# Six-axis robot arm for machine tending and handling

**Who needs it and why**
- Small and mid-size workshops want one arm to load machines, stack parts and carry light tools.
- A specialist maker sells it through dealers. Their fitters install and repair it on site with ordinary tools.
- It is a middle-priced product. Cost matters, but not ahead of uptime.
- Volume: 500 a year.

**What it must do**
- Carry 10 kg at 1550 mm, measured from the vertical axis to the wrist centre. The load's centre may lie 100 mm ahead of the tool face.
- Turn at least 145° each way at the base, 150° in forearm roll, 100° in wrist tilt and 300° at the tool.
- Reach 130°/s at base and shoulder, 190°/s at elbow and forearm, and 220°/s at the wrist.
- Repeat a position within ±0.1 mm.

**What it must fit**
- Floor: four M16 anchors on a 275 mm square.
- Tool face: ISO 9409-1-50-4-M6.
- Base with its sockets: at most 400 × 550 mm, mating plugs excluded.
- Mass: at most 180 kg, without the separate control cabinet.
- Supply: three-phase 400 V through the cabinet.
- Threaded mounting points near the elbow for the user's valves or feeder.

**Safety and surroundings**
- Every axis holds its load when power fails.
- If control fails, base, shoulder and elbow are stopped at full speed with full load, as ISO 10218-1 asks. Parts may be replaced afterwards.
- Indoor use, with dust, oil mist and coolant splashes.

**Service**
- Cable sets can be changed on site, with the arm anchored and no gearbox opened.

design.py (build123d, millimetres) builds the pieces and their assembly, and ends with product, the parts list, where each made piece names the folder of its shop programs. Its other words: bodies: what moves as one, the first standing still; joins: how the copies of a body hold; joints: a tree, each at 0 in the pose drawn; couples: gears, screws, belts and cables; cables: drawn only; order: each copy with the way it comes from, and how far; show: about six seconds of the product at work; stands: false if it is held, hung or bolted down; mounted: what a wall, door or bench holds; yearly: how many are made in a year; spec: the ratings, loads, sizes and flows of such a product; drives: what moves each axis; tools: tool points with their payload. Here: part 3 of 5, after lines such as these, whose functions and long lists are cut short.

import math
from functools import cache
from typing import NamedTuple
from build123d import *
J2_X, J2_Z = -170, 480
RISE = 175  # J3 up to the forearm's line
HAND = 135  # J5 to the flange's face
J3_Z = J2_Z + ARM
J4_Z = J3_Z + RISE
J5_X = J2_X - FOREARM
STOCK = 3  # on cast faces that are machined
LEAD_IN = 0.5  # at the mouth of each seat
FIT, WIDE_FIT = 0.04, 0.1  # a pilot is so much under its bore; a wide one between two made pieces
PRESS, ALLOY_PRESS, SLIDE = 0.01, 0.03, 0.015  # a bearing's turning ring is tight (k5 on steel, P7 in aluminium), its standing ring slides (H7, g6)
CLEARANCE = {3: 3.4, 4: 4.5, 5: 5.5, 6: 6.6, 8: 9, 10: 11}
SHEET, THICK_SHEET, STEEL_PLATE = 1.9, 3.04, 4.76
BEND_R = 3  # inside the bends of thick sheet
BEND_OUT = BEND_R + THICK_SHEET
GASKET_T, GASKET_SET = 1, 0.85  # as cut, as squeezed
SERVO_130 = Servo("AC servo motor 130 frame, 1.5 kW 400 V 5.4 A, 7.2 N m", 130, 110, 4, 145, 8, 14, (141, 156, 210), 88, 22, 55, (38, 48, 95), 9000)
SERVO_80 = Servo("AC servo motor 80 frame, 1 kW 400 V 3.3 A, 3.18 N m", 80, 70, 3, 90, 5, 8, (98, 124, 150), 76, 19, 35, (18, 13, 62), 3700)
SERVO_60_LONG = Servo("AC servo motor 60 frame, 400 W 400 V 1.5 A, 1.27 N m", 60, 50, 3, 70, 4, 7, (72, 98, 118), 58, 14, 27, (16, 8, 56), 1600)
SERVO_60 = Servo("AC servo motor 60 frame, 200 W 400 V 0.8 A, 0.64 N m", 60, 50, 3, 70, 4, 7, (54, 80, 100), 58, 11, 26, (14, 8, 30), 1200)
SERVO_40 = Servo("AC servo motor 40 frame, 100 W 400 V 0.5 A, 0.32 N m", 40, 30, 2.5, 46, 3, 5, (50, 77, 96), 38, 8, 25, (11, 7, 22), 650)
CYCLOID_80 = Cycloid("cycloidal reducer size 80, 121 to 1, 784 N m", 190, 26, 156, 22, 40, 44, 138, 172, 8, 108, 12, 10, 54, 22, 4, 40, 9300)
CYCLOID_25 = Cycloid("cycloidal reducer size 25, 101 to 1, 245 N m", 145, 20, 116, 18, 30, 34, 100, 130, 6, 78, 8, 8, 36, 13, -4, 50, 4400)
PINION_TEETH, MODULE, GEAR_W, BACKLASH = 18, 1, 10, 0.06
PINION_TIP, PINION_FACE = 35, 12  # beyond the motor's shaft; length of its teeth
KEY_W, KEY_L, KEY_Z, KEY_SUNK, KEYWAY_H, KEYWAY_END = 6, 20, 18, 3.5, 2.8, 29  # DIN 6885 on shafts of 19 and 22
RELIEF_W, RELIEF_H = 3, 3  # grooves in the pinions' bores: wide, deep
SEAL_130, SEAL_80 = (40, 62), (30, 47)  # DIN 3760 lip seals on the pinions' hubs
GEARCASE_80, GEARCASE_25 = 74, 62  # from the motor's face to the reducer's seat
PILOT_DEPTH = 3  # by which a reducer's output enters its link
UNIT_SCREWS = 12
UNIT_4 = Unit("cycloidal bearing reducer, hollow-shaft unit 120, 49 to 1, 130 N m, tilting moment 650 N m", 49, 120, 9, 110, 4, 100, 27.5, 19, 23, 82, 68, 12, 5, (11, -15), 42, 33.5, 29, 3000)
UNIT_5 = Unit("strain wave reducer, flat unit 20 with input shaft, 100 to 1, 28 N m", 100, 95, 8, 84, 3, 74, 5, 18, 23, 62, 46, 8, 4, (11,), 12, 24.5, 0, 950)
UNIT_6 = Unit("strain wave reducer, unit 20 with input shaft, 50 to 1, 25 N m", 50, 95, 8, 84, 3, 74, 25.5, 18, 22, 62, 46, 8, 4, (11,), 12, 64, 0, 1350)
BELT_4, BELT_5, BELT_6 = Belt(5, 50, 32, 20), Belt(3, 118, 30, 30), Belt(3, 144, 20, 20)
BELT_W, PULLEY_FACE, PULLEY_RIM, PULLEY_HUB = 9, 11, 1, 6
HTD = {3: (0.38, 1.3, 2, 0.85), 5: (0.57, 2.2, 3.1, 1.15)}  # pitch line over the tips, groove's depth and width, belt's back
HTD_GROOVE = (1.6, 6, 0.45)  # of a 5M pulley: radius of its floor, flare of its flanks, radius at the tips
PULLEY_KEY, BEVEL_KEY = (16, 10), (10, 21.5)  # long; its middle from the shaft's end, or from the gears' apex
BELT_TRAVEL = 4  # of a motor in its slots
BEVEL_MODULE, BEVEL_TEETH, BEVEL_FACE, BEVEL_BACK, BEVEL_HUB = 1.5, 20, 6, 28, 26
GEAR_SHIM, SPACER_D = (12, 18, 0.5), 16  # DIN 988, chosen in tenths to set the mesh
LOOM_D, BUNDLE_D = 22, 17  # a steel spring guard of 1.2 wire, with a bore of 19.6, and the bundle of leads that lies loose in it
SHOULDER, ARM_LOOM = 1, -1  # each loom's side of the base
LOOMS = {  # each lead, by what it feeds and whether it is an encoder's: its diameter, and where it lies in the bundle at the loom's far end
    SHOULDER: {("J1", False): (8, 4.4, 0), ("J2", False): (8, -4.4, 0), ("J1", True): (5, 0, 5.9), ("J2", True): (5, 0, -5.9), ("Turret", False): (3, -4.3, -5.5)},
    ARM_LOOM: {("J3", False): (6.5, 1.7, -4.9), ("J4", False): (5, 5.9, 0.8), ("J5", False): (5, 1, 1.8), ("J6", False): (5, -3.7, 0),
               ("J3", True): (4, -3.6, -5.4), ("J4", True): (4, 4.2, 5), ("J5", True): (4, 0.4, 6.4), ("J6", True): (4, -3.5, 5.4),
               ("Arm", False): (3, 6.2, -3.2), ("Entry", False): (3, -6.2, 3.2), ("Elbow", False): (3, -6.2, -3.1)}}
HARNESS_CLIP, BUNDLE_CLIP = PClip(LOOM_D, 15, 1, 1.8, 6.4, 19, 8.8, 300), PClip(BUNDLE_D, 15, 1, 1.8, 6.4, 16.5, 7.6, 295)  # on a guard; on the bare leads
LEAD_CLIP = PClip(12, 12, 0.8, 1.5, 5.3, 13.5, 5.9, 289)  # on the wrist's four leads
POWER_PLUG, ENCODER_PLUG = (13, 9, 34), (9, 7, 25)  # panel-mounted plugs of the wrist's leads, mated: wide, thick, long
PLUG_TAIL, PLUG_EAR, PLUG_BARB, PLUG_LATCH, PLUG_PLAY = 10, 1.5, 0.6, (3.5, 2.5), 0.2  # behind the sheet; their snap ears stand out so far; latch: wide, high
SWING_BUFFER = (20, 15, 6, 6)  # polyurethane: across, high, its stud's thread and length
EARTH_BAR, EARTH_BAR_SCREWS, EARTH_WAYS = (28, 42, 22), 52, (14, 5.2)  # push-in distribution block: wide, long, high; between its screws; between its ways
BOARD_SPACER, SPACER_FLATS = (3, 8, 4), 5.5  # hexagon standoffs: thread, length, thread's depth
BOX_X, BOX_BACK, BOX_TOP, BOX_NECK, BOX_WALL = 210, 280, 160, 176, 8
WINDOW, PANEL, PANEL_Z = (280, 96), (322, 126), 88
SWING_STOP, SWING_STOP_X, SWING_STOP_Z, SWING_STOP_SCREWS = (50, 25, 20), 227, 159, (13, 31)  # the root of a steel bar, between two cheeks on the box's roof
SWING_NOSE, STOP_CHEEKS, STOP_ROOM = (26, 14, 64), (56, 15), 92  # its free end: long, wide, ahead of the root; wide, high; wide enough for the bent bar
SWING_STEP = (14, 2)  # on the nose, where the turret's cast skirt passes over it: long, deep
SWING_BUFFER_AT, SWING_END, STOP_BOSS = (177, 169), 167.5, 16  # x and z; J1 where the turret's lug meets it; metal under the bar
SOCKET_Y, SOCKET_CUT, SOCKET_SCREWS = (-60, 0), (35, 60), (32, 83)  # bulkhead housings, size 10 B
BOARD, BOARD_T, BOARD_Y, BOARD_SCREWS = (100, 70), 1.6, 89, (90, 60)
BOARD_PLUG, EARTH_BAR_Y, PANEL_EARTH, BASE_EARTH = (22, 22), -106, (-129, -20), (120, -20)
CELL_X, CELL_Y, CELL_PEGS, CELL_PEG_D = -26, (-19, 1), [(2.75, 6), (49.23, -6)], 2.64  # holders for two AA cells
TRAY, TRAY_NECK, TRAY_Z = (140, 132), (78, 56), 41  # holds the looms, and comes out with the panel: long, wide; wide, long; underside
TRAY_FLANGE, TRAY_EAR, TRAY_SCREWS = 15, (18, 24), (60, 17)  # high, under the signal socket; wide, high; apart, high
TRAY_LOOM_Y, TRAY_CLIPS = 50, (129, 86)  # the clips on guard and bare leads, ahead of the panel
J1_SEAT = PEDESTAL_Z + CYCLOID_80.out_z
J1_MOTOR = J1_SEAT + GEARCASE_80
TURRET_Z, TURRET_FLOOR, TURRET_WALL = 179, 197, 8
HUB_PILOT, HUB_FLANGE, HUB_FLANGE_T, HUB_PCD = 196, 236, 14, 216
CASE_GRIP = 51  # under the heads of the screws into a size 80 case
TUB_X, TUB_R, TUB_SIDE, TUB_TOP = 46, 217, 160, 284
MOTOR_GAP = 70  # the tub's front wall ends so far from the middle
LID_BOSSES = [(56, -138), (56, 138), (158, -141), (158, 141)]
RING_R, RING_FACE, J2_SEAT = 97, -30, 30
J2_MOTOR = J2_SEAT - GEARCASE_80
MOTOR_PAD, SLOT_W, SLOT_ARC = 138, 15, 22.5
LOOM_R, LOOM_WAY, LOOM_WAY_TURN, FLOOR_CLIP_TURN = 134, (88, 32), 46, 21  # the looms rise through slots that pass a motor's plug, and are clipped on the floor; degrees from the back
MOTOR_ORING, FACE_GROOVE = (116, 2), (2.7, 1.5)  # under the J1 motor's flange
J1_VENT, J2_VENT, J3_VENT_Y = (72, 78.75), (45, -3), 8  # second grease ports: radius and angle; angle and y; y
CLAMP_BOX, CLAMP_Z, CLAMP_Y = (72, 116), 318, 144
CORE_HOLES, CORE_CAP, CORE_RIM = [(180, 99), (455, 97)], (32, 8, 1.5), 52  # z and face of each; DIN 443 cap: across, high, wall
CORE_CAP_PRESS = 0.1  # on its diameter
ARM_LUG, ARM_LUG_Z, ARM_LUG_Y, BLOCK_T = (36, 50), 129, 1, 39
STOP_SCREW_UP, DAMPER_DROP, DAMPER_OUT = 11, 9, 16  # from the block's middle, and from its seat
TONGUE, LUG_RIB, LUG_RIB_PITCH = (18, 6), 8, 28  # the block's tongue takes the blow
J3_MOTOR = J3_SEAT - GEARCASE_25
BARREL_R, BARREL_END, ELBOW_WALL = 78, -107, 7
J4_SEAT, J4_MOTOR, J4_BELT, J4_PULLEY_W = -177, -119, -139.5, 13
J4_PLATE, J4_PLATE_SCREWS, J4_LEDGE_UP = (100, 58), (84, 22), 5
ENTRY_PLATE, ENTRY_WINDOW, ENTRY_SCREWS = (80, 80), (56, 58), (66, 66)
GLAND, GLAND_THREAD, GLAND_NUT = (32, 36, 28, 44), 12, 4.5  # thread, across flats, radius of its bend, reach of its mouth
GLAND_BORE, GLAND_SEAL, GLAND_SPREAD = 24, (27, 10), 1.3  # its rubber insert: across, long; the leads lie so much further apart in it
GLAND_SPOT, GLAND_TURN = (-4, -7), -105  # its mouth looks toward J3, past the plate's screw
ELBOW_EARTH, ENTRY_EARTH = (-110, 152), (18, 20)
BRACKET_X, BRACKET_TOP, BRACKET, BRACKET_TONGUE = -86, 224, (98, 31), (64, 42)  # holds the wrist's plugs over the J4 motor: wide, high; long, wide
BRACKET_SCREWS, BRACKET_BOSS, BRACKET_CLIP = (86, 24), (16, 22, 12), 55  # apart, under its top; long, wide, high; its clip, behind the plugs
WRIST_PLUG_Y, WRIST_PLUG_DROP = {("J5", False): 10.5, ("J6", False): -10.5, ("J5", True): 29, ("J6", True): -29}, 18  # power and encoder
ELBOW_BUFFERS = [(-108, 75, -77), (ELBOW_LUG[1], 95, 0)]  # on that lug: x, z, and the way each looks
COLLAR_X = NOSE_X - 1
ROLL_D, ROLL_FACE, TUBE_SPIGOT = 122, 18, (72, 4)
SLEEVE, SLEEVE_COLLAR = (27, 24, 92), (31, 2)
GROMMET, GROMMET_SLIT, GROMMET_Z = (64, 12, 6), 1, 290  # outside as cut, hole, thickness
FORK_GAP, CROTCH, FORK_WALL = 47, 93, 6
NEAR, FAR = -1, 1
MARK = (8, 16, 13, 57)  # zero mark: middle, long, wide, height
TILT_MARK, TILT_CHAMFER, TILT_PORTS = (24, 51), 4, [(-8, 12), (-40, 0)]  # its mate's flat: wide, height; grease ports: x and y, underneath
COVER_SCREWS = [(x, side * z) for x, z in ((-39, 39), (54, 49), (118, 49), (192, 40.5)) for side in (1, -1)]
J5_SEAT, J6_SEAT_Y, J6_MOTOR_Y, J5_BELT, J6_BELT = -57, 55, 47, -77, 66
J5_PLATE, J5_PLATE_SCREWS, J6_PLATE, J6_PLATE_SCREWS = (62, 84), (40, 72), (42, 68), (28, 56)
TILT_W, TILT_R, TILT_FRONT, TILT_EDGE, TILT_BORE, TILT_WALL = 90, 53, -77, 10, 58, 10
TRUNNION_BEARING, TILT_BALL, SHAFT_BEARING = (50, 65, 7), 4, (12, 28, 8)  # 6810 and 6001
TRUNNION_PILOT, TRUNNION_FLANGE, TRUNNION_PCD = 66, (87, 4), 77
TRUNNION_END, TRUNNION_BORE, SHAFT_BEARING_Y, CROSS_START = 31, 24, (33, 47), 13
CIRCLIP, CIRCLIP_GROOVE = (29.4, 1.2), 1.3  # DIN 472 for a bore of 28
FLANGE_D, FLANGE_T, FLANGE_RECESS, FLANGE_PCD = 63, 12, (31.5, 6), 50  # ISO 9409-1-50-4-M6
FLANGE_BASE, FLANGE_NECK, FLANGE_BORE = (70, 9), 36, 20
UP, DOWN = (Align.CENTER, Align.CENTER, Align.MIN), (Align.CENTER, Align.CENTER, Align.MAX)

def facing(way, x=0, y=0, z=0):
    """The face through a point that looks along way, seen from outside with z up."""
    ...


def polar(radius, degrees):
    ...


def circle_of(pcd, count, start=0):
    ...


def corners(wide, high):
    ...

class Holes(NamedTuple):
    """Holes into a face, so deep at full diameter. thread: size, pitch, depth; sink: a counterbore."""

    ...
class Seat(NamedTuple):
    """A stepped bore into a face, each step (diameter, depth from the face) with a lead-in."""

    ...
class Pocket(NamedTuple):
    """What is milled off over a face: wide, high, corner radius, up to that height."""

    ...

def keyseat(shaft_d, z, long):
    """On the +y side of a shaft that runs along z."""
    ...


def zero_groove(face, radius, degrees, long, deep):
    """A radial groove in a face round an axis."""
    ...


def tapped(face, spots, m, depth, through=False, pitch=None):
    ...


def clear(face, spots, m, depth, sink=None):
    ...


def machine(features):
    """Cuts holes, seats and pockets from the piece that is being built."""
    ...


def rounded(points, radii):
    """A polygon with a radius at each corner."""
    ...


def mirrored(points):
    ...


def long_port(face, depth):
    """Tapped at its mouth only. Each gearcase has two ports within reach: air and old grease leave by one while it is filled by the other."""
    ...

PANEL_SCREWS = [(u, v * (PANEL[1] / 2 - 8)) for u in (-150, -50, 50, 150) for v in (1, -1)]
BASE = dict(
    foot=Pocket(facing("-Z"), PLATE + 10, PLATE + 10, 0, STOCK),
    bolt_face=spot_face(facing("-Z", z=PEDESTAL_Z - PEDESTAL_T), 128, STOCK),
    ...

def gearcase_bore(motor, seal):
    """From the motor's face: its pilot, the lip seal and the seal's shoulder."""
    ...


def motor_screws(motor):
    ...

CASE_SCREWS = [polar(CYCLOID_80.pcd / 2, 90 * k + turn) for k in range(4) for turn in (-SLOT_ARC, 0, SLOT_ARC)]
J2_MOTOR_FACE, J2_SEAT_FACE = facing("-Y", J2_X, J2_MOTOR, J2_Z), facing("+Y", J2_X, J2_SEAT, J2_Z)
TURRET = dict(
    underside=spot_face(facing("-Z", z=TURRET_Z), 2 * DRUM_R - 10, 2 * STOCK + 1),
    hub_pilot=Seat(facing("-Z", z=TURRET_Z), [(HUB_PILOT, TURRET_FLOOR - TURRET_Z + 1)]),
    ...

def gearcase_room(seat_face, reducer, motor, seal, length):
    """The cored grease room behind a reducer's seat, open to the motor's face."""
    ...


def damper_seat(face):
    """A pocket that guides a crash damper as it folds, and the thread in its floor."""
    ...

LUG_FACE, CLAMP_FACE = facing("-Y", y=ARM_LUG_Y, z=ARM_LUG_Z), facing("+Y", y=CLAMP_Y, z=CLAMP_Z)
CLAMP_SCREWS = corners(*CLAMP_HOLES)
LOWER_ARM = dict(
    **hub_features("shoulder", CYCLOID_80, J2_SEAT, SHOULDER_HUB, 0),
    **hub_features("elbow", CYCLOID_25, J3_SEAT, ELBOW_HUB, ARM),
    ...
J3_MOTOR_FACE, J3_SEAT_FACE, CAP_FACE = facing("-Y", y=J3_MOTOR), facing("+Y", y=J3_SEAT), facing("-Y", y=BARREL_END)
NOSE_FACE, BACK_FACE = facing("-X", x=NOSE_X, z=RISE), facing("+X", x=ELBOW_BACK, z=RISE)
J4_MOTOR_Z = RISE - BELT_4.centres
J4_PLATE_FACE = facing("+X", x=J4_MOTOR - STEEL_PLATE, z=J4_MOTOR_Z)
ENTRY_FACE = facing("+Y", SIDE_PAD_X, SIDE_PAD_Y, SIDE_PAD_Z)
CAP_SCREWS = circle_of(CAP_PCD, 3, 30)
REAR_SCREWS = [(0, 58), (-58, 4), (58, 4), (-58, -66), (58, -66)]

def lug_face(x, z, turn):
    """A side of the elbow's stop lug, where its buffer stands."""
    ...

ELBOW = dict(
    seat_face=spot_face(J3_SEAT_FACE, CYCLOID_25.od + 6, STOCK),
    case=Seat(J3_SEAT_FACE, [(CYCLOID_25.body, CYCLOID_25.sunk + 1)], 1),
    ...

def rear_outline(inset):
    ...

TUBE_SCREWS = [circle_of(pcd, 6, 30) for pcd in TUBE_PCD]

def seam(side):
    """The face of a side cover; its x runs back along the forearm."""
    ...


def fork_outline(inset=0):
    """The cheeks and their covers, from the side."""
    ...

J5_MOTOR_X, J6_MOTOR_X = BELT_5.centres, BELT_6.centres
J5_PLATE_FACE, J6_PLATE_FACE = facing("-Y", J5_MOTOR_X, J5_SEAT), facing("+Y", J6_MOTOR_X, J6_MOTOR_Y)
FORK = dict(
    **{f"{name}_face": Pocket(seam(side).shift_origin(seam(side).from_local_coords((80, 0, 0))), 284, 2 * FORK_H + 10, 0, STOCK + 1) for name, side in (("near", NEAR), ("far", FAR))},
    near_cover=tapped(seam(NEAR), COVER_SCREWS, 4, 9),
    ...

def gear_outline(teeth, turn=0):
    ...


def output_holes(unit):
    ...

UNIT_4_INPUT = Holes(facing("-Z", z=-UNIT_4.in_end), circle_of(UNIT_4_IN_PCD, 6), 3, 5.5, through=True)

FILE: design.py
def make_circlip():
    groove, thick = CIRCLIP
    with BuildPart() as ring:
        with BuildSketch():
            Circle(groove / 2)
            with Locations((0, -0.6)):
                Circle(groove / 2 - 2.3, mode=Mode.SUBTRACT)
            with Locations((-4.7, -11.2), (4.7, -11.2)):
                Circle(2.2)
                Circle(1, mode=Mode.SUBTRACT)
            Rectangle(5.4, groove, align=(Align.CENTER, Align.MAX), mode=Mode.SUBTRACT)
        extrude(amount=thick)
    return ring.part


def make_buffer(size):
    d, high, m, stud = size
    with BuildPart() as buffer:
        Cylinder(d / 2, high, align=UP)
        fillet(buffer.edges().group_by(Axis.Z)[-1], 3)
        Cylinder(m / 2, stud, align=DOWN)
    return buffer.part


def make_damper(size):
    """A steel bellows under a polyurethane cap. It folds by 14 when its axis overruns at full speed; then it is changed. Drawn solid."""
    d, long, m, stud = size
    with BuildPart() as damper:
        Cylinder(d / 2, long, align=UP)
        fillet(damper.edges().group_by(Axis.Z)[-1], 2)
        with BuildSketch(Plane.XZ):
            with Locations((d / 2, 0.45 * long)):
                with GridLocations(1, long / 6, 1, 4):
                    Circle(1.5)
        revolve(axis=Axis.Z, mode=Mode.SUBTRACT)
        Cylinder(m / 2, stud, align=DOWN)
    return damper.part


def make_washer(size):
    bore, outside, thick = size
    with BuildPart() as washer:
        Cylinder(outside / 2, thick, align=UP)
        Hole(bore / 2)
    return washer.part


def make_core_cap():
    """A drawn steel cup, pressed in flush with its rim up."""
    d, high, wall = CORE_CAP
    with BuildPart() as cap:
        Cylinder((d + CORE_CAP_PRESS) / 2, high, align=DOWN)
        fillet(cap.edges().group_by(Axis.Z)[0], 2 * wall)
        offset(amount=-wall, openings=cap.faces().sort_by(Axis.Z)[-1])
    return cap.part


def make_clip_band(clip):
    """Drawn closed, its lower leg on z = 0; the bundle runs along y."""
    wide, thick, end = clip.wide, clip.thick, clip.reach + clip.wide / 2
    loop, bend, leg = clip.height - thick / 2, 1.5 + thick / 2, clip.legs - thick / 2
    fall = math.degrees(math.asin((clip.height - leg - bend) / (loop + bend)))
    knee = polar(loop + bend, fall)[0]
    with BuildPart() as band:
        with BuildLine(Plane.XZ) as path:
            Line((end, thick / 2), (0, thick / 2))
            CenterArc((0, clip.height), loop, -90, -270 - fall)
            CenterArc((knee, leg + bend), bend, 180 - fall, 90 + fall)
            Line((knee, leg), (end, leg))
        with BuildSketch(facing("-X", x=end, z=thick / 2)):
            Rectangle(wide, thick)
        sweep(path=path.line)
        with Locations((clip.reach, 0)):
            Cylinder(clip.hole / 2, 10, mode=Mode.SUBTRACT)
        fillet(band.edges().filter_by(Axis.Z).group_by(Axis.X)[-1], 0.4 * wide)
    return band.part


def make_clip_liner(clip):
    wide, thick = clip.wide, clip.thick
    with BuildPart() as liner:
        with BuildSketch(Plane.YZ) as channel:  # grips the band's edges
            with Locations((0, (thick + clip.liner - 0.8) / 2)):
                Rectangle(wide + 2.4, thick + clip.liner + 0.8)
            with Locations((0, thick / 2)):
                Rectangle(wide + 0.1, thick + 0.1, mode=Mode.SUBTRACT)
            with Locations((0, -0.5)):
                Rectangle(wide - 4, 1.2, mode=Mode.SUBTRACT)
        extrude(amount=clip.run)
        revolve(channel.sketch, axis=Axis((0, 0, clip.height), (0, 1, 0)), revolution_arc=clip.arc)
        split(bisect_by=Plane.XY)  # the screw presses the lips flat on the face below
    return liner.part


def make_standoff():
    (m, length, depth), flats = BOARD_SPACER, SPACER_FLATS
    with BuildPart() as standoff:
        Cylinder(0.59 * flats, length, align=UP)
        chamfer(standoff.edges().filter_by(GeomType.CIRCLE), 0.08 * flats)
        with BuildSketch():
            RegularPolygon(flats / 2, 6, major_radius=False, rotation=30)
        extrude(amount=length, mode=Mode.INTERSECT)
        with Locations((0, 0, 0), (0, 0, length - depth)):
            Cylinder(m / 2, depth, align=UP, mode=Mode.SUBTRACT)
    return standoff.part


EARTH_LUG_HOLE = 4.3  # hole in the palm
EARTH_LUG_B = 8  # palm width
EARTH_LUG_T = 1.6  # palm thickness
EARTH_LUG_L = 18  # length overall
EARTH_LUG_TUBE = 4.2  # tube diameter
EARTH_LUG_INNER = 2.6  # tube bore
EARTH_LUG_BARREL = 7  # tube length for the crimp


def make_earth_lug():
    end = EARTH_LUG_L - EARTH_LUG_B / 2
    with BuildPart() as lug:
        with BuildSketch():
            Circle(EARTH_LUG_B / 2)
            with Locations((EARTH_LUG_B / 4, 0)):
                Rectangle(EARTH_LUG_B / 2 + 0.2, EARTH_LUG_B)
            Circle(EARTH_LUG_HOLE / 2, mode=Mode.SUBTRACT)
        extrude(amount=EARTH_LUG_T)
        with BuildSketch(Plane.YZ.offset(EARTH_LUG_B / 2)):  # the flat palm opens into the tube
            with Locations((0, EARTH_LUG_T / 2)):
                RectangleRounded(EARTH_LUG_B, EARTH_LUG_T, 0.2 * EARTH_LUG_T)
        with BuildSketch(Plane.YZ.offset(end - EARTH_LUG_BARREL)):
            with Locations((0, EARTH_LUG_TUBE / 2)):
                RectangleRounded(EARTH_LUG_TUBE, EARTH_LUG_TUBE, EARTH_LUG_TUBE / 2 - 0.02)  # as good as round
        loft()
        with BuildSketch(Plane.YZ.offset(end - EARTH_LUG_BARREL)):
            with Locations((0, EARTH_LUG_TUBE / 2)):
                Circle(EARTH_LUG_TUBE / 2)
        extrude(amount=EARTH_LUG_BARREL)
        with BuildSketch(Plane.YZ.offset(end)):
            with Locations((0, EARTH_LUG_TUBE / 2)):
                Circle(EARTH_LUG_INNER / 2)
        extrude(amount=-EARTH_LUG_BARREL, mode=Mode.SUBTRACT)
        with Locations((end - EARTH_LUG_BARREL + 1.3, 0, EARTH_LUG_TUBE)):
            Cylinder(0.8, EARTH_LUG_TUBE, mode=Mode.SUBTRACT)  # to see that the wire is home
    return lug.part


LOCK_WASHER_OD = 7.6  # outer diameter, greatest
LOCK_WASHER_S = 0.9  # thickness, pressed flat
LOCK_WASHER_B = 1.5  # width of the section


def make_lock_washer():
    with BuildPart() as washer:
        Cylinder(LOCK_WASHER_OD / 2, LOCK_WASHER_S, align=(Align.CENTER, Align.CENTER, Align.MIN))
        Cylinder(LOCK_WASHER_OD / 2 - LOCK_WASHER_B, 3 * LOCK_WASHER_S, mode=Mode.SUBTRACT)
        with Locations(Location((LOCK_WASHER_OD / 2, 0, LOCK_WASHER_S / 2), (30, 0, 0))):  # the slanting split
            Box(LOCK_WASHER_OD / 2, 0.12 * LOCK_WASHER_B + 0.1, 4 * LOCK_WASHER_S, mode=Mode.SUBTRACT)
    return washer.part


def make_panel_socket():
    """Heavy-duty bulkhead housing with its keyed insert and locking lever; it seats on z = 0."""
    with BuildPart() as socket:
        with BuildSketch():
            RectangleRounded(SOCKET_SCREWS[0] + 11, SOCKET_SCREWS[1] + 10, 5)
            with Locations(corners(*SOCKET_SCREWS)):
                Circle(CLEARANCE[4] / 2, mode=Mode.SUBTRACT)
        extrude(amount=4)
        with BuildSketch():
            RectangleRounded(SOCKET_CUT[0] + 7, SOCKET_CUT[1] + 13, 4)
        extrude(amount=26)
        with BuildSketch(Plane.XY.offset(26)):
            RectangleRounded(SOCKET_CUT[0] - 1, SOCKET_CUT[1] + 4, 2)
        extrude(amount=-12, mode=Mode.SUBTRACT)
        with BuildSketch():
            RectangleRounded(SOCKET_CUT[0] - 1, SOCKET_CUT[1] - 1, 3)
        extrude(amount=-16)
        with Locations(*[(side * (SOCKET_CUT[0] / 2 + 5), 0, 18) for side in (1, -1)]):
            Box(4, 56, 10)
    return socket.part

def make_gland():
    """A swept elbow gland that seats on z = 0. Its halves close on the insert and on the guard that comes from +x; they are drawn as one."""
    m, flats, bend, reach = GLAND
    with BuildPart() as gland:
        with BuildLine(Plane.XZ) as path:
            Line((0, -GLAND_THREAD), (0, 0))
            RadiusArc((0, 0), (bend, bend), bend)
        with BuildSketch(Plane.XY.offset(-GLAND_THREAD)):
            Circle(m / 2)
            Circle(GLAND_BORE / 2, mode=Mode.SUBTRACT)
        sweep(path=path.line)
        with BuildSketch():
            RegularPolygon(flats / 2, 6, major_radius=False)
            Circle(GLAND_SEAL[0] / 2, mode=Mode.SUBTRACT)
        extrude(amount=4)
        with BuildSketch(facing("+X", x=bend, z=bend)):  # collar round the guard's end
            Circle(m / 2 + 0.5)
            Circle(LOOM_D / 2, mode=Mode.SUBTRACT)
        extrude(amount=reach - bend)
        Cylinder(GLAND_SEAL[0] / 2, GLAND_SEAL[1], align=DOWN, mode=Mode.SUBTRACT)
    return gland.part


def make_gland_seal():
    """The gland's insert seals and grips each lead by itself. It is slit to each hole, and drawn squeezed shut."""
    with BuildPart() as seal:
        Cylinder(GLAND_SEAL[0] / 2, GLAND_SEAL[1], align=DOWN)
        for (fed, _), (d, u, v) in LOOMS[ARM_LOOM].items():
            if fed != "Arm":
                with Locations((-GLAND_SPREAD * u, GLAND_SPREAD * v)):
                    Hole(d / 2)
    return seal.part


def make_gland_nut():
    with BuildPart() as nut:
        with BuildSketch():
            RegularPolygon(GLAND[1] / 2, 6, major_radius=False)
            Circle(GLAND[0] / 2, mode=Mode.SUBTRACT)
        extrude(amount=GLAND_NUT)
    return nut.part


def make_inline_plug(size):
    """Keyed receptacle and plug, drawn mated and as one, with the latch toward +y. Its collar lies on z = 0, and its ears snap out behind the sheet."""
    (wide, thick, long), barb = size, THICK_SHEET + 0.1
    side, end = wide / 2 + PLUG_EAR, long - PLUG_TAIL
    with BuildPart() as plug:
        with Locations((0, 0, end)):
            Box(wide, thick, long, align=DOWN)
        Box(2 * side + 3, thick + 2, 2, align=DOWN)
        with Locations((0, thick / 2, barb + 1)):
            Box(PLUG_LATCH[0], 2 * PLUG_LATCH[1], end - barb - 3, align=UP)
        with BuildSketch(Plane.XZ):
            Polygon((wide / 2, end - 1), (wide / 2, end - 3), (side - 0.8, end - 3), (side - 0.8, 0.5), (side, 0.5), (side, barb), (side + PLUG_BARB, barb), (side, barb + 3), (side, end - 2), align=None)
            mirror(about=Plane.YZ)
        extrude(amount=thick / 2 - 1, both=True)
    return plug.part


EARTH_BAR_WAYS = Holes(facing("+Z", z=EARTH_BAR[2]), [(u * EARTH_WAYS[0] / 2, (k - 3) * EARTH_WAYS[1]) for u in (1, -1) for k in range(6)] + [(0, 3 * EARTH_WAYS[1] + 1)], 4, 8, through=True)


def make_earth_bar():
    """Twelve push-in ways and a feed on one copper bar, in a housing with screw flanges."""
    with BuildPart() as bar:
        Box(*EARTH_BAR, align=UP)
        chamfer(bar.edges().filter_by(Axis.Y).group_by(Axis.Z)[-1], 1.5)
        with BuildSketch():
            RectangleRounded(EARTH_BAR[0] - 8, EARTH_BAR_SCREWS + 10, 4)
            with GridLocations(1, EARTH_BAR_SCREWS, 1, 2):
                Circle(CLEARANCE[4] / 2, mode=Mode.SUBTRACT)
        extrude(amount=4)
        machine([EARTH_BAR_WAYS])
    return bar.part


# ---- Turned and milled pieces
HUB_TOP = facing("+Z", z=GEARCASE_80)
SWING_HUB = dict(
    case=Seat(facing("-Z"), [(CYCLOID_80.body, CYCLOID_80.sunk + 1)], 1),
    motor_pilot=Seat(HUB_TOP, gearcase_bore(SERVO_130, SEAL_130)),
    motor=tapped(HUB_TOP, motor_screws(SERVO_130), SERVO_130.screw, 19),
    case_screws=clear(HUB_TOP, CASE_SCREWS, CYCLOID_80.screw, GEARCASE_80, sink=(SLOT_W - 1, GEARCASE_80 - CASE_GRIP)),
    flange=clear(facing("+Z", z=TURRET_Z - J1_SEAT), circle_of(HUB_PCD, 12, 15), 8, HUB_FLANGE_T),
    vent=long_port(facing("+Z", *polar(*J1_VENT), GEARCASE_80), GEARCASE_80 - CYCLOID_80.sunk),
)
HUB_UNDER = TURRET_Z - J1_SEAT - HUB_FLANGE_T


@cache
def hub_skin():
    """Carries the J1 motor and reducer under the turret; it stands on the reducer's seat."""
    top, shoulder = GEARCASE_80 + STOCK, TURRET_Z - J1_SEAT + STOCK
    with BuildPart() as hub:
        with BuildSketch(Plane.XZ):
            Polygon((0, -STOCK), (RING_R + 0.5, -STOCK), (RING_R + 2, HUB_UNDER - STOCK), (HUB_FLANGE / 2 + STOCK - 0.5, HUB_UNDER - STOCK), (HUB_FLANGE / 2 + STOCK, shoulder),
                    (HUB_PILOT / 2 + STOCK, shoulder), (HUB_PILOT / 2 + STOCK - 0.2, top), (0, top), align=None)
        revolve(axis=Axis.Z)
    return hub.part


def make_swing_hub():
    pilot, rim, shoulder = (HUB_PILOT - WIDE_FIT) / 2, HUB_FLANGE / 2, TURRET_Z - J1_SEAT
    with BuildPart() as hub:
        add(hub_skin())
        add(gearcase_room(facing("-Z"), CYCLOID_80, SERVO_130, SEAL_130, GEARCASE_80), mode=Mode.SUBTRACT)
        with BuildSketch(Plane.XZ):  # turned all over outside
            Polygon((0, 0), (CYCLOID_80.od / 2, 0), (CYCLOID_80.od / 2, HUB_UNDER), (rim, HUB_UNDER), (rim, shoulder), (pilot, shoulder), (pilot, GEARCASE_80 - LEAD_IN),
                    (pilot - LEAD_IN, GEARCASE_80), (0, GEARCASE_80), align=None)
        revolve(axis=Axis.Z, mode=Mode.INTERSECT)
        with BuildSketch(HUB_TOP):  # O-ring's groove
            Circle((sum(MOTOR_ORING) + FACE_GROOVE[0]) / 2)
            Circle((sum(MOTOR_ORING) - FACE_GROOVE[0]) / 2, mode=Mode.SUBTRACT)
        extrude(amount=-FACE_GROOVE[1], mode=Mode.SUBTRACT)
        machine(SWING_HUB.values())
    return hub.part


def pinion_outline(motor, seal):
    """From the motor's face: the hub that the seal runs on, a neck for the hob to run out, the teeth."""
    hub, start, tip = seal[0] / 2, motor.pilot_h + 1, motor.shaft_l + PINION_TIP
    neck, teeth = MODULE * (PINION_TEETH / 2 - 1.5), MODULE * (PINION_TEETH / 2 + 1)
    return [(hub - 1, start), (hub, start + 2), (hub, motor.shaft_l + 3), (hub - 1, motor.shaft_l + 4), (neck, motor.shaft_l + 4), (neck, tip - PINION_FACE), (teeth, tip - PINION_FACE), (teeth, tip)]


def pinion_bore(motor):
    return Seat(facing("-Z", z=motor.pilot_h + 1), [(motor.shaft_d, motor.shaft_l - motor.pilot_h - 1)])


def pinion_reliefs(motor):
    """The keyway's cutter and the grinding wheel each run out into a groove: its diameter, from, to."""
    return [(motor.shaft_d + 2 * RELIEF_H, z, z + RELIEF_W) for z in (KEYWAY_END, motor.shaft_l - RELIEF_W)]


def make_pinion(motor, seal):
    outline = pinion_outline(motor, seal)
    start, tip = outline[0][1], outline[-1][1]
    with BuildPart() as pinion:
        with BuildSketch(Plane.XZ):
            Polygon((0, start), *outline[:-2], (0, tip - PINION_FACE), align=None)
        revolve(axis=Axis.Z)
        extrude(Pos(0, 0, tip - PINION_FACE) * gear_outline(PINION_TEETH), PINION_FACE, dir=(0, 0, 1))
        machine([pinion_bore(motor)])
        for d, z, _ in pinion_reliefs(motor):
            with Locations((0, 0, z)):
                Cylinder(d / 2, RELIEF_W, align=UP, mode=Mode.SUBTRACT)
        with Locations((0, 0, start)):
            Box(motor.shaft_d / 2 + KEYWAY_H, KEY_W, KEYWAY_END - start, align=(Align.MIN, Align.CENTER, Align.MIN), mode=Mode.SUBTRACT)
        Hole(CLEARANCE[5] / 2)
    return pinion.part


def make_large_pinion():
    return make_pinion(SERVO_130, SEAL_130)


def make_small_pinion():
    return make_pinion(SERVO_80, SEAL_80)


STOP_BLOCK = dict(
    screw=clear(facing("+Z", z=BLOCK_T), [(0, STOP_SCREW_UP)], 10, BLOCK_T + TONGUE[1], sink=(17, 13)),
    **damper_seat(facing("-X", -ARM_LUG[0] / 2, -DAMPER_DROP, DAMPER_OUT)),
)


def make_stop_block():
    """Carries the forward damper."""
    with BuildPart() as block:
        with BuildSketch():
            RectangleRounded(*ARM_LUG, 3)
        extrude(amount=BLOCK_T)
        Box(TONGUE[0] - FIT, ARM_LUG[1], TONGUE[1], align=DOWN)
        machine(STOP_BLOCK.values())
    return block.part


SWING_SIDES = [facing(way, SWING_BUFFER_AT[0] - SWING_STOP_X, side * SWING_NOSE[1] / 2, SWING_BUFFER_AT[1] - SWING_STOP_Z) for way, side in (("-Y", -1), ("+Y", 1))]
SWING_BAR = dict(
    screws=clear(facing("+Z", z=SWING_STOP[2]), BASE["stop"].spots, 8, SWING_STOP[2]),
    buffers=tapped(SWING_SIDES[0], [(0, 0)], SWING_BUFFER[2], SWING_NOSE[1], through=True),
    step=Pocket(facing("+Z", x=SWING_STEP[0] / 2 - SWING_NOSE[2], z=SWING_STOP[2] - SWING_STEP[1]), SWING_STEP[0], SWING_STOP[1], 0, SWING_STEP[1]),
)


def swing_stop_outline():
    (long, wide, reach), root = SWING_NOSE, (SWING_STOP[1] - FIT) / 2
    radii = [3, 30, 0, 3]
    return rounded(mirrored([(-reach, wide / 2), (long - reach, wide / 2), (0, root), (SWING_STOP[0], root)]), radii + radii[::-1])


def make_swing_stop():
    """Carries a J1 buffer to each side. Its taper yields at 19 kN and bends 15 aside under the 285 J of an overrun at full speed; then it is changed."""
    with BuildPart() as bar:
        extrude(swing_stop_outline(), SWING_STOP[2], dir=(0, 0, 1))
        machine(SWING_BAR.values())
    return bar.part


ROLL_T = ROLL_FACE - (UNIT_4.out_z - PILOT_DEPTH - (J4_SEAT - COLLAR_X))
ROLL_FLANGE = dict(
    pilot=Seat(facing("-Z"), [(UNIT_4.out_d, PILOT_DEPTH), (SLEEVE[0], ROLL_T)]),
    screws=clear(facing("+Z", z=ROLL_T), output_holes(UNIT_4).spots, UNIT_4.out_screw, ROLL_T - PILOT_DEPTH, sink=(10, 6.5)),
    tube=tapped(facing("+Z", z=ROLL_T), TUBE_SCREWS[0], 6, ROLL_T, through=True),
)


def make_roll_flange():
    """Between the J4 output and the forearm's collar."""
    with BuildPart() as flange:
        Cylinder((ROLL_D - WIDE_FIT) / 2, ROLL_T, align=UP)
        chamfer(flange.edges().group_by(Axis.Z)[-1], LEAD_IN)
        machine(ROLL_FLANGE.values())
    return flange.part


def make_sleeve():
    """Keeps the wrist's cables off the spinning J4 shaft."""
    od, bore, length = SLEEVE
    with BuildPart() as sleeve:
        with BuildSketch(Plane.XZ):
            Polygon((bore / 2, 0), (SLEEVE_COLLAR[0] / 2, 0), (SLEEVE_COLLAR[0] / 2, SLEEVE_COLLAR[1]), ((od - FIT) / 2, SLEEVE_COLLAR[1]), ((od - FIT) / 2, ROLL_T - 2),
                    (od / 2 - 0.2, ROLL_T), (od / 2 - 0.2, length), (bore / 2, length), align=None)
        revolve(axis=Axis.Z)
    return sleeve.part


J4_TIPS = BELT_4.radius(BELT_4.driven) - HTD[5][0]
J4_PULLEY = dict(
    pilot=Seat(facing("-Z"), [(UNIT_4.in_d, PILOT_DEPTH), (UNIT_4.bore, J4_PULLEY_W)], 0.3),
    screws=clear(facing("-Z"), UNIT_4_INPUT.spots, 3, J4_PULLEY_W),
)


def roll_groove():
    """Half of an HTD 5M groove on +x: the middle of its floor, the two ends of its flank, and where the tip's rounding meets the rim."""
    floor, flare, tip = HTD_GROOVE
    centre, along, out = Vector(J4_TIPS - HTD[5][1] + floor, 0), Vector(*polar(1, flare)), Vector(*polar(1, 90 + flare))
    start = centre + out * (floor + tip)
    run = math.sqrt(start.dot(along) ** 2 - start.length**2 + (J4_TIPS - tip) ** 2) - start.dot(along)
    return centre - Vector(floor, 0), centre + out * floor, centre + out * floor + along * run, (start + along * run).normalized() * J4_TIPS


def make_roll_pulley():
    """Screwed to the hollow input of J4."""
    bottom, root, flank, rim = roll_groove()
    with BuildSketch() as groove:
        with BuildLine():
            RadiusArc(bottom, root, HTD_GROOVE[0])
            Line(root, flank)
            RadiusArc(flank, rim, -HTD_GROOVE[2])
            Polyline(rim, rim + Vector(1, 0), (rim.X + 1, 0))
            mirror(about=Plane.XZ)
        make_face()
    with BuildPart() as pulley:
        with BuildSketch():
            Circle(J4_TIPS)
            with PolarLocations(0, BELT_4.driven):
                add(groove.face(), mode=Mode.SUBTRACT)
        extrude(amount=J4_PULLEY_W)
        machine(J4_PULLEY.values())
    return pulley.part


J5_OUT_Y = J5_SEAT - UNIT_5.flange + UNIT_5.out_z
TILT_FACE = facing("-X", x=TILT_FRONT)
TILT_BODY = dict(
    trunnion=Seat(facing("+Y", y=TILT_W / 2), [(TRUNNION_BEARING[1] - ALLOY_PRESS, TRUNNION_BEARING[2] + 1), (TILT_BORE, TILT_W / 2 - J5_OUT_Y - TILT_WALL)]),
    output=Seat(facing("-Y", y=-TILT_W / 2), [(UNIT_5.out_d, TILT_W / 2 + J5_OUT_Y)]),
    output_screws=clear(facing("-Y", y=J5_OUT_Y), output_holes(UNIT_5).spots, UNIT_5.out_screw, TILT_WALL),
    wave=Seat(TILT_FACE, [(UNIT_6.body, UNIT_6.depth + 1), (42, -TILT_FRONT - 18)]),
    wave_screws=tapped(TILT_FACE, circle_of(UNIT_6.pcd, UNIT_SCREWS, 15), UNIT_6.screw, 10),
    **{f"port_{k}": long_port(facing("-Z", x, y, -TILT_R), TILT_R - 18) for k, (x, y) in enumerate(TILT_PORTS)},  # the mitre gears run in grease
    mark_flat=Pocket(facing("+Z", MARK[0], TILT_MARK[0] / 2 - FORK_GAP - 2, TILT_MARK[1]), MARK[1], TILT_MARK[0], 3.5, TILT_R + 1 - TILT_MARK[1]),
    j5_mark=zero_groove(facing("+Z", x=MARK[0], z=TILT_MARK[1]), FORK_GAP + 2 - TILT_MARK[0] / 2, -90, TILT_MARK[0] - 2, 3),
    j6_mark=zero_groove(facing("-Z", z=-TILT_R), -TILT_FRONT - 5, 180, 18, 2.5),
)


def tilt_outline():
    with BuildSketch() as outline:
        Circle(TILT_R)
        Rectangle(-TILT_FRONT, 2 * TILT_R, align=(Align.MAX, Align.CENTER))
    return outline.face()


def make_tilt_body():
    with BuildPart() as body:
        extrude(Plane.XZ.location * tilt_outline(), TILT_W / 2, both=True)
        fillet([e for face in body.faces().filter_by(Axis.Y) for e in face.edges() if e.center().X > TILT_FRONT + 1], TILT_EDGE)
        with Locations(*[Location((TILT_FRONT, 0, side * TILT_R), (0, 45, 0)) for side in (1, -1)]):  # chamfers across the front
            Box(TILT_CHAMFER * math.sqrt(2), TILT_W, TILT_CHAMFER * math.sqrt(2), mode=Mode.SUBTRACT)
        machine(TILT_BODY.values())
    return body.part


TRUNNION_L = J6_SEAT_Y - TRUNNION_END + TRUNNION_FLANGE[1]
TRUNNION = dict(screws=clear(facing("+Z", z=TRUNNION_L), FORK["trunnion_screws"].spots, 4, TRUNNION_FLANGE[1]))


def trunnion_outlines():
    """Outside and inside, from the end in the tilt body."""
    at = lambda y: y - TRUNNION_END
    journal, pilot, bore = (TRUNNION_BEARING[0] - SLIDE) / 2, (TRUNNION_PILOT - FIT) / 2, (SHAFT_BEARING[1] + SLIDE) / 2
    shoulder, seat, clip = at(TILT_W / 2), at(J6_SEAT_Y), at(SHAFT_BEARING_Y[1] + SHAFT_BEARING[2])  # the inner ring floats: the J5 reducer alone locates the tilt body
    outside = [(journal - LEAD_IN, 0), (journal, LEAD_IN), (journal, shoulder), (journal + 2, shoulder), (journal + 2, at(FORK_GAP)), (pilot - LEAD_IN, at(FORK_GAP)), (pilot, at(FORK_GAP) + LEAD_IN),
               (pilot, seat), (TRUNNION_FLANGE[0] / 2, seat), (TRUNNION_FLANGE[0] / 2, TRUNNION_L)]
    inside = [(bore + LEAD_IN, TRUNNION_L), (bore, TRUNNION_L - LEAD_IN), (bore, at(SHAFT_BEARING_Y[0])), (TRUNNION_BORE / 2, at(SHAFT_BEARING_Y[0])), (TRUNNION_BORE / 2, 0)]
    return outside, inside, clip


def make_trunnion():
    """Fixed in the far cheek: the tilt body turns on it, the J6 cross shaft in it."""
    outside, inside, clip = trunnion_outlines()
    with BuildPart() as trunnion:
        with BuildSketch(Plane.XZ):
            Polygon(*outside, *inside, align=None)
        revolve(axis=Axis.Z)
        with Locations((0, 0, clip)):
            Cylinder(CIRCLIP[0] / 2, CIRCLIP_GROOVE, align=UP, mode=Mode.SUBTRACT)
        machine(TRUNNION.values())
    return trunnion.part


def cross_shaft_outline():
    """Along z from the bevel gears' apex."""
    r, collar, end = SHAFT_BEARING[0] / 2, (SHAFT_BEARING_Y[0] + SHAFT_BEARING[2], SHAFT_BEARING_Y[1]), SERVO_40.shaft_d / 2 - 0.005
    shoulder, tip = J6_BELT - PULLEY_FACE / 2 - PULLEY_RIM, J6_BELT + PULLEY_FACE / 2 + PULLEY_RIM + PULLEY_HUB
    seat = r + PRESS / 2  # k5, for the bearings' inner rings
    return [(r - 0.4, CROSS_START), (r - 0.005, CROSS_START + 0.4), (r - 0.005, BEVEL_BACK), (seat, BEVEL_BACK + 0.4), (seat, collar[0]), (r + 1.9, collar[0]), (r + 1.9, collar[1]), (seat, collar[1]),
            (seat, shoulder - 0.4), (r - 0.4, shoulder), (end, shoulder), (end, tip - 0.4), (end - 0.4, tip)]


CROSS_KEYSEATS = [keyseat(SHAFT_BEARING[0], BEVEL_KEY[1], BEVEL_KEY[0]), keyseat(SERVO_40.shaft_d, cross_shaft_outline()[-1][1] - PULLEY_KEY[1], PULLEY_KEY[0])]
GEAR_SPACER = (SHAFT_BEARING[0] + 0.1, SPACER_D, SHAFT_BEARING_Y[0] - BEVEL_BACK - GEAR_SHIM[2])


def make_gear_spacer():
    """Seats the cross shaft's gear, over its shim, on the bearing's inner ring."""
    bore, outside, long = GEAR_SPACER
    with BuildPart() as spacer:
        Cylinder(outside / 2, long, align=UP)
        Hole(bore / 2)
    return spacer.part


def make_cross_shaft():
    """Takes the J6 belt's drive to the bevel pair."""
    outline = cross_shaft_outline()
    with BuildPart() as shaft:
        with BuildSketch(Plane.XZ):
            Polygon((0, outline[0][1]), *outline, (0, outline[-1][1]), align=None)
        revolve(axis=Axis.Z)
        machine(CROSS_KEYSEATS)
    return shaft.part


FLANGE_L = HAND + TILT_FRONT - UNIT_6.out_z + PILOT_DEPTH
FLANGE_FACE = facing("+Z", z=FLANGE_L)
TOOL_FLANGE = dict(
    pilot=Seat(facing("-Z"), [(UNIT_6.out_d, PILOT_DEPTH)]),
    recess=Seat(FLANGE_FACE, [FLANGE_RECESS, (FLANGE_BORE, FLANGE_L)]),
    screws=clear(FLANGE_FACE, output_holes(UNIT_6).spots, UNIT_6.out_screw, FLANGE_L - PILOT_DEPTH, sink=(7.5, FLANGE_L - PILOT_DEPTH - FLANGE_BASE[1])),
    tool=tapped(FLANGE_FACE, circle_of(FLANGE_PCD, 4, 45), 6, FLANGE_T, through=True),
    dowel=Holes(FLANGE_FACE, [(0, FLANGE_PCD / 2)], 6, FLANGE_T, through=True, reamed=True),
    mark=zero_groove(facing("-Z"), FLANGE_BASE[0] / 2 - 2, 90, 12, 2),
)


def make_tool_flange():
    base, rim = PILOT_DEPTH + FLANGE_BASE[1], (FLANGE_D - FIT / 2) / 2
    with BuildPart() as flange:
        with BuildSketch(Plane.XZ):
            Polygon((0, 0), (FLANGE_BASE[0] / 2, 0), (FLANGE_BASE[0] / 2, base), (FLANGE_NECK / 2, base), (FLANGE_NECK / 2, FLANGE_L - FLANGE_T), (rim, FLANGE_L - FLANGE_T),
                    (rim, FLANGE_L - LEAD_IN), (rim - LEAD_IN, FLANGE_L), (0, FLANGE_L), align=None)
        revolve(axis=Axis.Z)
        machine(TOOL_FLANGE.values())
    return flange.part


# ---- Sheet pieces: each is its flat outline, from z = 0
def sheet(flat, thickness, features=()):
    with BuildPart() as piece:
        extrude(flat, thickness, dir=(0, 0, 1))
        machine(features)
    return piece.part


def bent_sheet(foot, upright, wide, features):
    """One square bend, so wide: the foot lies on z = 0 toward -x, the upright has its back on x = 0 and its outline's x running up."""
    with BuildPart() as bracket:
        extrude(foot, THICK_SHEET, dir=(0, 0, 1))
        extrude(Plane((0, 0, 0), (0, 0, 1), (-1, 0, 0)).location * upright, THICK_SHEET, dir=(-1, 0, 0))
        with BuildSketch(Plane.XZ):
            with Locations((-BEND_OUT, BEND_OUT)):
                Circle(BEND_OUT)
                Circle(BEND_R, mode=Mode.SUBTRACT)
                Rectangle(BEND_OUT, BEND_OUT, align=(Align.MIN, Align.MAX), mode=Mode.INTERSECT)
        extrude(amount=wide / 2, both=True)
        machine(features)
    return bracket.part


TRAY_SCREW_SPOTS = [(side * TRAY_SCREWS[0] / 2, TRAY_SCREWS[1]) for side in (-1, 1)]
TRAY_THREADS = [tapped(facing("+Z", z=THICK_SHEET), [(-ahead, side * (TRAY_LOOM_Y - clip.reach)) for side in (-1, 1)], 5, THICK_SHEET, through=True) for ahead, clip in zip(TRAY_CLIPS, (HARNESS_CLIP, BUNDLE_CLIP))]
BRACKET_THREAD = tapped(facing("+Z", z=THICK_SHEET), [(-BRACKET_CLIP, LEAD_CLIP.reach)], 5, THICK_SHEET, through=True)


def tray_flats():
    """Foot, upright, and the width of the bend."""
    (long, wide), (neck, run), (ear, high) = TRAY, TRAY_NECK, TRAY_EAR
    radii = [0, 10, 10, 5]
    foot = rounded(mirrored([(-BEND_OUT, neck / 2), (-run, neck / 2), (-run - 20, wide / 2), (-long, wide / 2)]), radii + radii[::-1])
    radii = [0, 4, 4, 2]
    with BuildSketch() as upright:
        add(rounded(mirrored([(BEND_OUT, neck / 2), (high, neck / 2), (high, neck / 2 - ear), (TRAY_FLANGE, neck / 2 - ear)]), radii + radii[::-1]))
        with Locations([(z, y) for y, z in TRAY_SCREW_SPOTS]):
            Circle(CLEARANCE[5] / 2, mode=Mode.SUBTRACT)
    return foot, upright.face(), neck


def make_loom_tray():
    """Screwed to the panel, it reaches through the box's neck and holds both looms at the drum."""
    return bent_sheet(*tray_flats(), TRAY_THREADS)


def plug_size(encoder):
    return ENCODER_PLUG if encoder else POWER_PLUG


def bracket_flats():
    """Tongue, upright, and the width of the bend."""
    (wide, high), (long, tongue) = BRACKET, BRACKET_TONGUE
    radii = [0, 0, 6, 4, 4]
    with BuildSketch() as upright:
        add(rounded(mirrored([(BEND_OUT, tongue / 2), (BEND_OUT + 2, tongue / 2), (BEND_OUT + 4, wide / 2 - 11), (high - 10, wide / 2), (high, wide / 2)]), radii + radii[::-1]))
        with Locations([(BRACKET_SCREWS[1], y) for y, _ in ELBOW["bracket"].spots]):
            Circle(CLEARANCE[4] / 2, mode=Mode.SUBTRACT)
        for (_, encoder), y in WRIST_PLUG_Y.items():  # a window for each plug, notched for its latch
            across, thick, _ = plug_size(encoder)
            with Locations((WRIST_PLUG_DROP, y)):
                Rectangle(thick + PLUG_PLAY, across + 2 * PLUG_EAR + PLUG_PLAY, mode=Mode.SUBTRACT)
                Rectangle(thick / 2 + PLUG_LATCH[1] + PLUG_PLAY, PLUG_LATCH[0] + 2 * PLUG_PLAY, align=(Align.MIN, Align.CENTER), mode=Mode.SUBTRACT)
    return rounded(mirrored([(-BEND_OUT, tongue / 2), (-long, tongue / 2)]), [0, 5, 5, 0]), upright.face(), tongue


def make_plug_bracket():
    """Parts the wrist's leads in the elbow, behind the J4 belt, and carries their clip."""
    return bent_sheet(*bracket_flats(), [BRACKET_THREAD])


BOARD_SPOTS = [(BOARD_Y + u, v) for u, v in corners(*BOARD_SCREWS)]
PANEL_THREADS = tapped(facing("+Z", z=STEEL_PLATE), [(y + u, v) for y in SOCKET_Y for u, v in corners(*SOCKET_SCREWS)], 4, STEEL_PLATE, through=True)
EARTH_THREAD = tapped(facing("+Z", z=STEEL_PLATE), [PANEL_EARTH], 4, STEEL_PLATE, through=True)
EARTH_BAR_THREADS = tapped(facing("+Z", z=STEEL_PLATE), [(EARTH_BAR_Y, way * EARTH_BAR_SCREWS / 2) for way in (1, -1)], 4, STEEL_PLATE, through=True)
PANEL_TRAY_THREADS = tapped(facing("+Z", z=STEEL_PLATE), [(y, TRAY_Z + z - PANEL_Z) for y, z in TRAY_SCREW_SPOTS], 5, STEEL_PLATE, through=True)
PANEL_HOLES = [PANEL_THREADS, EARTH_THREAD, EARTH_BAR_THREADS, PANEL_TRAY_THREADS]


def panel_flat():
    with BuildSketch() as flat:
        RectangleRounded(*PANEL, 6)
        with Locations(PANEL_SCREWS):
            Circle(CLEARANCE[5] / 2, mode=Mode.SUBTRACT)
        with Locations(BOARD_SPOTS):
            Circle(CLEARANCE[3] / 2, mode=Mode.SUBTRACT)
        with Locations([(y, 0) for y in SOCKET_Y]):
            RectangleRounded(*SOCKET_CUT, 2, mode=Mode.SUBTRACT)
    return flat.face()


def make_panel():
    """Closes the connector box."""
    return sheet(panel_flat(), STEEL_PLATE, PANEL_HOLES)


def lid_flat():
    with BuildSketch() as flat:
        Circle(TUB_R - 0.5)
        add(rounded(mirrored([(MOTOR_GAP, MOTOR_GAP), (TUB_X + 1, MOTOR_GAP + 4), (TUB_X + 1, TUB_SIDE - 10), (2 * TUB_R, TUB_SIDE - 6)]), [3, 3, 9, 0, 0, 9, 3, 3]), mode=Mode.INTERSECT)
        with Locations(LID_BOSSES):
            Circle(CLEARANCE[5] / 2, mode=Mode.SUBTRACT)
    return flat.face()


def make_lid():
    return sheet(lid_flat(), SHEET)


def clamp_cover_flat():
    with BuildSketch() as flat:
        SlotOverall(CLAMP_BOX[1], CLAMP_BOX[0], rotation=90)
        with Locations(CLAMP_SCREWS):
            Circle(CLEARANCE[5] / 2, mode=Mode.SUBTRACT)
    return flat.face()


def make_clamp_cover():
    """Closes the arm's box."""
    return sheet(clamp_cover_flat(), THICK_SHEET)


ENTRY_EARTH_THREAD = tapped(facing("+Z", z=STEEL_PLATE), [ENTRY_EARTH], 4, STEEL_PLATE, through=True)


def entry_flat():
    with BuildSketch() as flat:
        RectangleRounded(*ENTRY_PLATE, 6)
        with Locations(corners(*ENTRY_SCREWS)):
            Circle(CLEARANCE[4] / 2, mode=Mode.SUBTRACT)
        with Locations(GLAND_SPOT):
            Circle(GLAND[0] / 2 + 0.2, mode=Mode.SUBTRACT)
    return flat.face()


def make_entry_plate():
    """Carries the gland that takes the loom into the elbow."""
    return sheet(entry_flat(), STEEL_PLATE, [ENTRY_EARTH_THREAD])


MOTOR_PLATES = {"J4": (SERVO_60_LONG, J4_PLATE, ELBOW["plate"], 90), "J5": (SERVO_60, J5_PLATE, FORK["j5_plate"], 0), "J6": (SERVO_40, J6_PLATE, FORK["j6_plate"], 0)}


def motor_plate_flat(axis):
    motor, size, screws, along = MOTOR_PLATES[axis]
    with BuildSketch() as flat:
        RectangleRounded(*size, 5)
        with Locations(screws.spots):  # slots, to tension the belt
            SlotCenterToCenter(BELT_TRAVEL, CLEARANCE[4] + 0.3, rotation=along, mode=Mode.SUBTRACT)
    return flat.face()


def motor_plate_features(axis):
    motor, top = MOTOR_PLATES[axis][0], facing("+Z", z=STEEL_PLATE)
    return [Seat(top, [(motor.pilot, STEEL_PLATE)], 0), tapped(top, motor_screws(motor), motor.screw, STEEL_PLATE, through=True)]


def make_motor_plate(axis):
    """Slides on its ledges."""
    return sheet(motor_plate_flat(axis), STEEL_PLATE, motor_plate_features(axis))


def make_j4_plate():
    return make_motor_plate("J4")


def make_j5_plate():
    return make_motor_plate("J5")


def make_j6_plate():
    return make_motor_plate("J6")


def make_battery_board():
    """Keeps the six encoders' turn counts while the cabinet is off."""
    with BuildPart() as board:
        with BuildSketch():
            Rectangle(*BOARD)
            with Locations(corners(*BOARD_SCREWS)):
                Circle(1.6, mode=Mode.SUBTRACT)
            with Locations([(CELL_X, y) for y in CELL_Y]):
                with Locations(CELL_PEGS):
                    Circle(CELL_PEG_D / 2, mode=Mode.SUBTRACT)
        extrude(amount=BOARD_T)
    return board.part


def gasket_flat(outside, inside, screws, m):
    with BuildSketch() as opening:
        add(inside)
        with Locations(screws):
            Circle(m + 1.5, mode=Mode.SUBTRACT)
    with BuildSketch() as flat:
        add(outside)
        add(opening.sketch, mode=Mode.SUBTRACT)
        with Locations(screws):
            Circle(CLEARANCE[m] / 2, mode=Mode.SUBTRACT)
    return flat.face()


def make_panel_gasket():
    return sheet(gasket_flat(rounded(corners(*PANEL), [6] * 4), rounded(corners(*WINDOW), [10] * 4), PANEL_SCREWS, 5), GASKET_T)


def make_rear_gasket():
    return sheet(gasket_flat(rear_outline(0.3), rear_outline(FORK_WALL), REAR_SCREWS, 4), GASKET_T)

def make_cap_gasket():
    return sheet(gasket_flat(Face(Wire.make_circle(BARREL_R - 0.5)), Face(Wire.make_circle(BARREL_R - ELBOW_WALL)), CAP_SCREWS, 4), GASKET_T)


def make_entry_gasket():
    return sheet(gasket_flat(rounded(corners(*ENTRY_PLATE), [6] * 4), rounded(corners(*ENTRY_WINDOW), [10] * 4), corners(*ENTRY_SCREWS), 4), GASKET_T)


def make_grommet():
    """Slit to go round the wrist's leads. The tube's bore squeezes it shut on them, so that they twist in the tube and not at their plugs."""
    outside, hole, thick = GROMMET
    with BuildSketch() as flat:
        Circle(outside / 2)
        Circle(hole / 2, mode=Mode.SUBTRACT)
        Rectangle(outside, GROMMET_SLIT, align=(Align.MIN, Align.CENTER), mode=Mode.SUBTRACT)
    return sheet(flat.face(), thick)


def make_wrist_gasket():
    return sheet(gasket_flat(fork_outline(0.3), fork_outline(FORK_WALL), COVER_SCREWS, 4), GASKET_T)


# ---- Where things stand
def axis_at(x, y, z, along, right):
    return Plane((x, y, z), right, along).location


X, Y, Z = Vector(1, 0, 0), Vector(0, 1, 0), Vector(0, 0, 1)
FLIP = Rot(180, 0, 0)
HUB_AT, ARM_AT, ELBOW_AT, WRIST_AT = Pos(0, 0, J1_SEAT), Pos(J2_X, 0, J2_Z), Pos(J2_X, 0, J3_Z), Pos(J5_X, 0, J4_Z)
ON_GASKET, UNDER_COVER = Pos(0, 0, GASKET_SET), Pos(0, 0, -(GASKET_SET + GASKET_T) / 2)
PANEL_AT = facing("+X", x=BOX_BACK, z=PANEL_Z).location * ON_GASKET
BOARD_AT = facing("-X", BOX_BACK + GASKET_SET - BOARD_SPACER[1], BOARD_Y, PANEL_Z).location
SWING_STOP_AT, BLOCK_AT = Pos(SWING_STOP_X, 0, SWING_STOP_Z), ARM_AT * LUG_FACE.location
DAMPERS_AT = [BLOCK_AT * STOP_BLOCK["damper"].face.location, ARM_AT * LOWER_ARM["damper"].face.location]
BUFFERS_AT = [ELBOW_AT * lug_face(*at).location for at in ELBOW_BUFFERS]
CLAMP_AT = ARM_AT * CLAMP_FACE.location
PANEL_X = BOX_BACK + GASKET_SET
TRAY_AT, EARTH_BAR_AT = Pos(PANEL_X, 0, TRAY_Z), facing("-X", PANEL_X, EARTH_BAR_Y, PANEL_Z).location
ON_TRAY = [[TRAY_AT * place * Rot(0, 0, -side * 90) for place, side in zip(threads.places(), (-1, 1))] for threads in TRAY_THREADS]
CLIPS_AT = [*[ARM_AT * LOWER_ARM[name].places()[0] for name in ("shoulder_clip", "box_clip", "elbow_clip")], *ON_TRAY[0],
            *[place * Rot(0, 0, 180 + side * FLOOR_CLIP_TURN) for place, side in zip(TURRET["floor_clips"].places(), (-1, 1))], *TURRET["arm_clip"].places()]
BUNDLE_CLIPS_AT = [*ON_TRAY[1], *TURRET["shoulder_clip"].places()]
CAP_AT, REAR_AT, ENTRY_AT = (ELBOW_AT * face.location * ON_GASKET for face in (CAP_FACE, BACK_FACE, ENTRY_FACE))
GLAND_AT = ENTRY_AT * Pos(*GLAND_SPOT, STEEL_PLATE) * Rot(0, 0, GLAND_TURN)
BRACKET_AT = ELBOW_AT * Pos(BRACKET_X, 0, BRACKET_TOP) * Rot(0, 180, 0)
LEAD_CLIP_AT = BRACKET_AT * BRACKET_THREAD.places()[0] * Rot(0, 0, 90)
EARTH_AT = {"Panel": facing("-X", PANEL_X, PANEL_EARTH[0], PANEL_Z + PANEL_EARTH[1]).location * Rot(0, 0, 90), "Base": BASE["earth"].face.location, "Turret": TURRET["earth"].face.location,
            "Elbow": ELBOW_AT * ELBOW["earth"].face.location, "Fork": WRIST_AT * FORK["earth"].face.location, "Entry": ENTRY_AT * Pos(*ENTRY_EARTH) * Rot(0, 0, 180) * FLIP,
            "Arm": ARM_AT * LOWER_ARM["earth"].face.location}
TUBE_AT = ELBOW_AT * facing("-X", x=COLLAR_X, z=RISE).location
ROLL_AT = TUBE_AT * Pos(0, 0, ROLL_FACE - ROLL_T)
ROLL_PULLEY_AT = ELBOW_AT * facing("+X", x=J4_SEAT + UNIT_4.in_end - PILOT_DEPTH, z=RISE).location
NEAR_AT, FAR_AT = (WRIST_AT * seam(side).location * ON_GASKET for side in (NEAR, FAR))
CROSS_AT = WRIST_AT * axis_at(0, 0, 0, Y, X)
TRUNNION_AT = CROSS_AT * Pos(0, 0, TRUNNION_END)
FLANGE_AT = WRIST_AT * facing("-X", x=FLANGE_L - HAND).location

REDUCER_AT = {"J1": facing("-Z", z=J1_SEAT).location, "J2": J2_SEAT_FACE.location, "J3": ELBOW_AT * J3_SEAT_FACE.location,
              "J4": ELBOW_AT * facing("-X", x=J4_SEAT, z=RISE).location, "J5": WRIST_AT * facing("+Y", y=J5_SEAT - UNIT_5.flange).location, "J6": WRIST_AT * TILT_FACE.location}
MOTOR_AT = {"J1": axis_at(0, 0, J1_MOTOR, -Z, -Y), "J2": axis_at(J2_X, J2_MOTOR, J2_Z, Y, X), "J3": ELBOW_AT * axis_at(0, J3_MOTOR, 0, Y, Z),
            "J4": ELBOW_AT * axis_at(J4_MOTOR, 0, J4_MOTOR_Z, -X, Z), "J5": WRIST_AT * axis_at(J5_MOTOR_X, J5_SEAT, 0, -Y, Z), "J6": WRIST_AT * axis_at(J6_MOTOR_X, J6_MOTOR_Y, 0, Y, Z)}
ROTOR_AT = {**{j: REDUCER_AT[j] * Pos(0, 0, -length) for j, length in (("J1", GEARCASE_80), ("J2", GEARCASE_80), ("J3", GEARCASE_25))},
            "J4": MOTOR_AT["J4"], "J5": WRIST_AT * axis_at(J5_MOTOR_X, J5_SEAT, 0, -Y, X), "J6": WRIST_AT * axis_at(J6_MOTOR_X, J6_MOTOR_Y, 0, Y, X)}
MOTOR = {"J1": SERVO_130, "J2": SERVO_130, "J3": SERVO_80, "J4": SERVO_60_LONG, "J5": SERVO_60, "J6": SERVO_40}
CYCLOID = {"J1": CYCLOID_80, "J2": CYCLOID_80, "J3": CYCLOID_25}
UNIT = {"J4": UNIT_4, "J5": UNIT_5, "J6": UNIT_6}
BELT = {"J4": BELT_4, "J5": BELT_5, "J6": BELT_6}
LARGE = ("J1", "J2")
PLATE_AT = {"J4": ELBOW_AT * J4_PLATE_FACE.location, "J5": WRIST_AT * J5_PLATE_FACE.location, "J6": WRIST_AT * J6_PLATE_FACE.location}
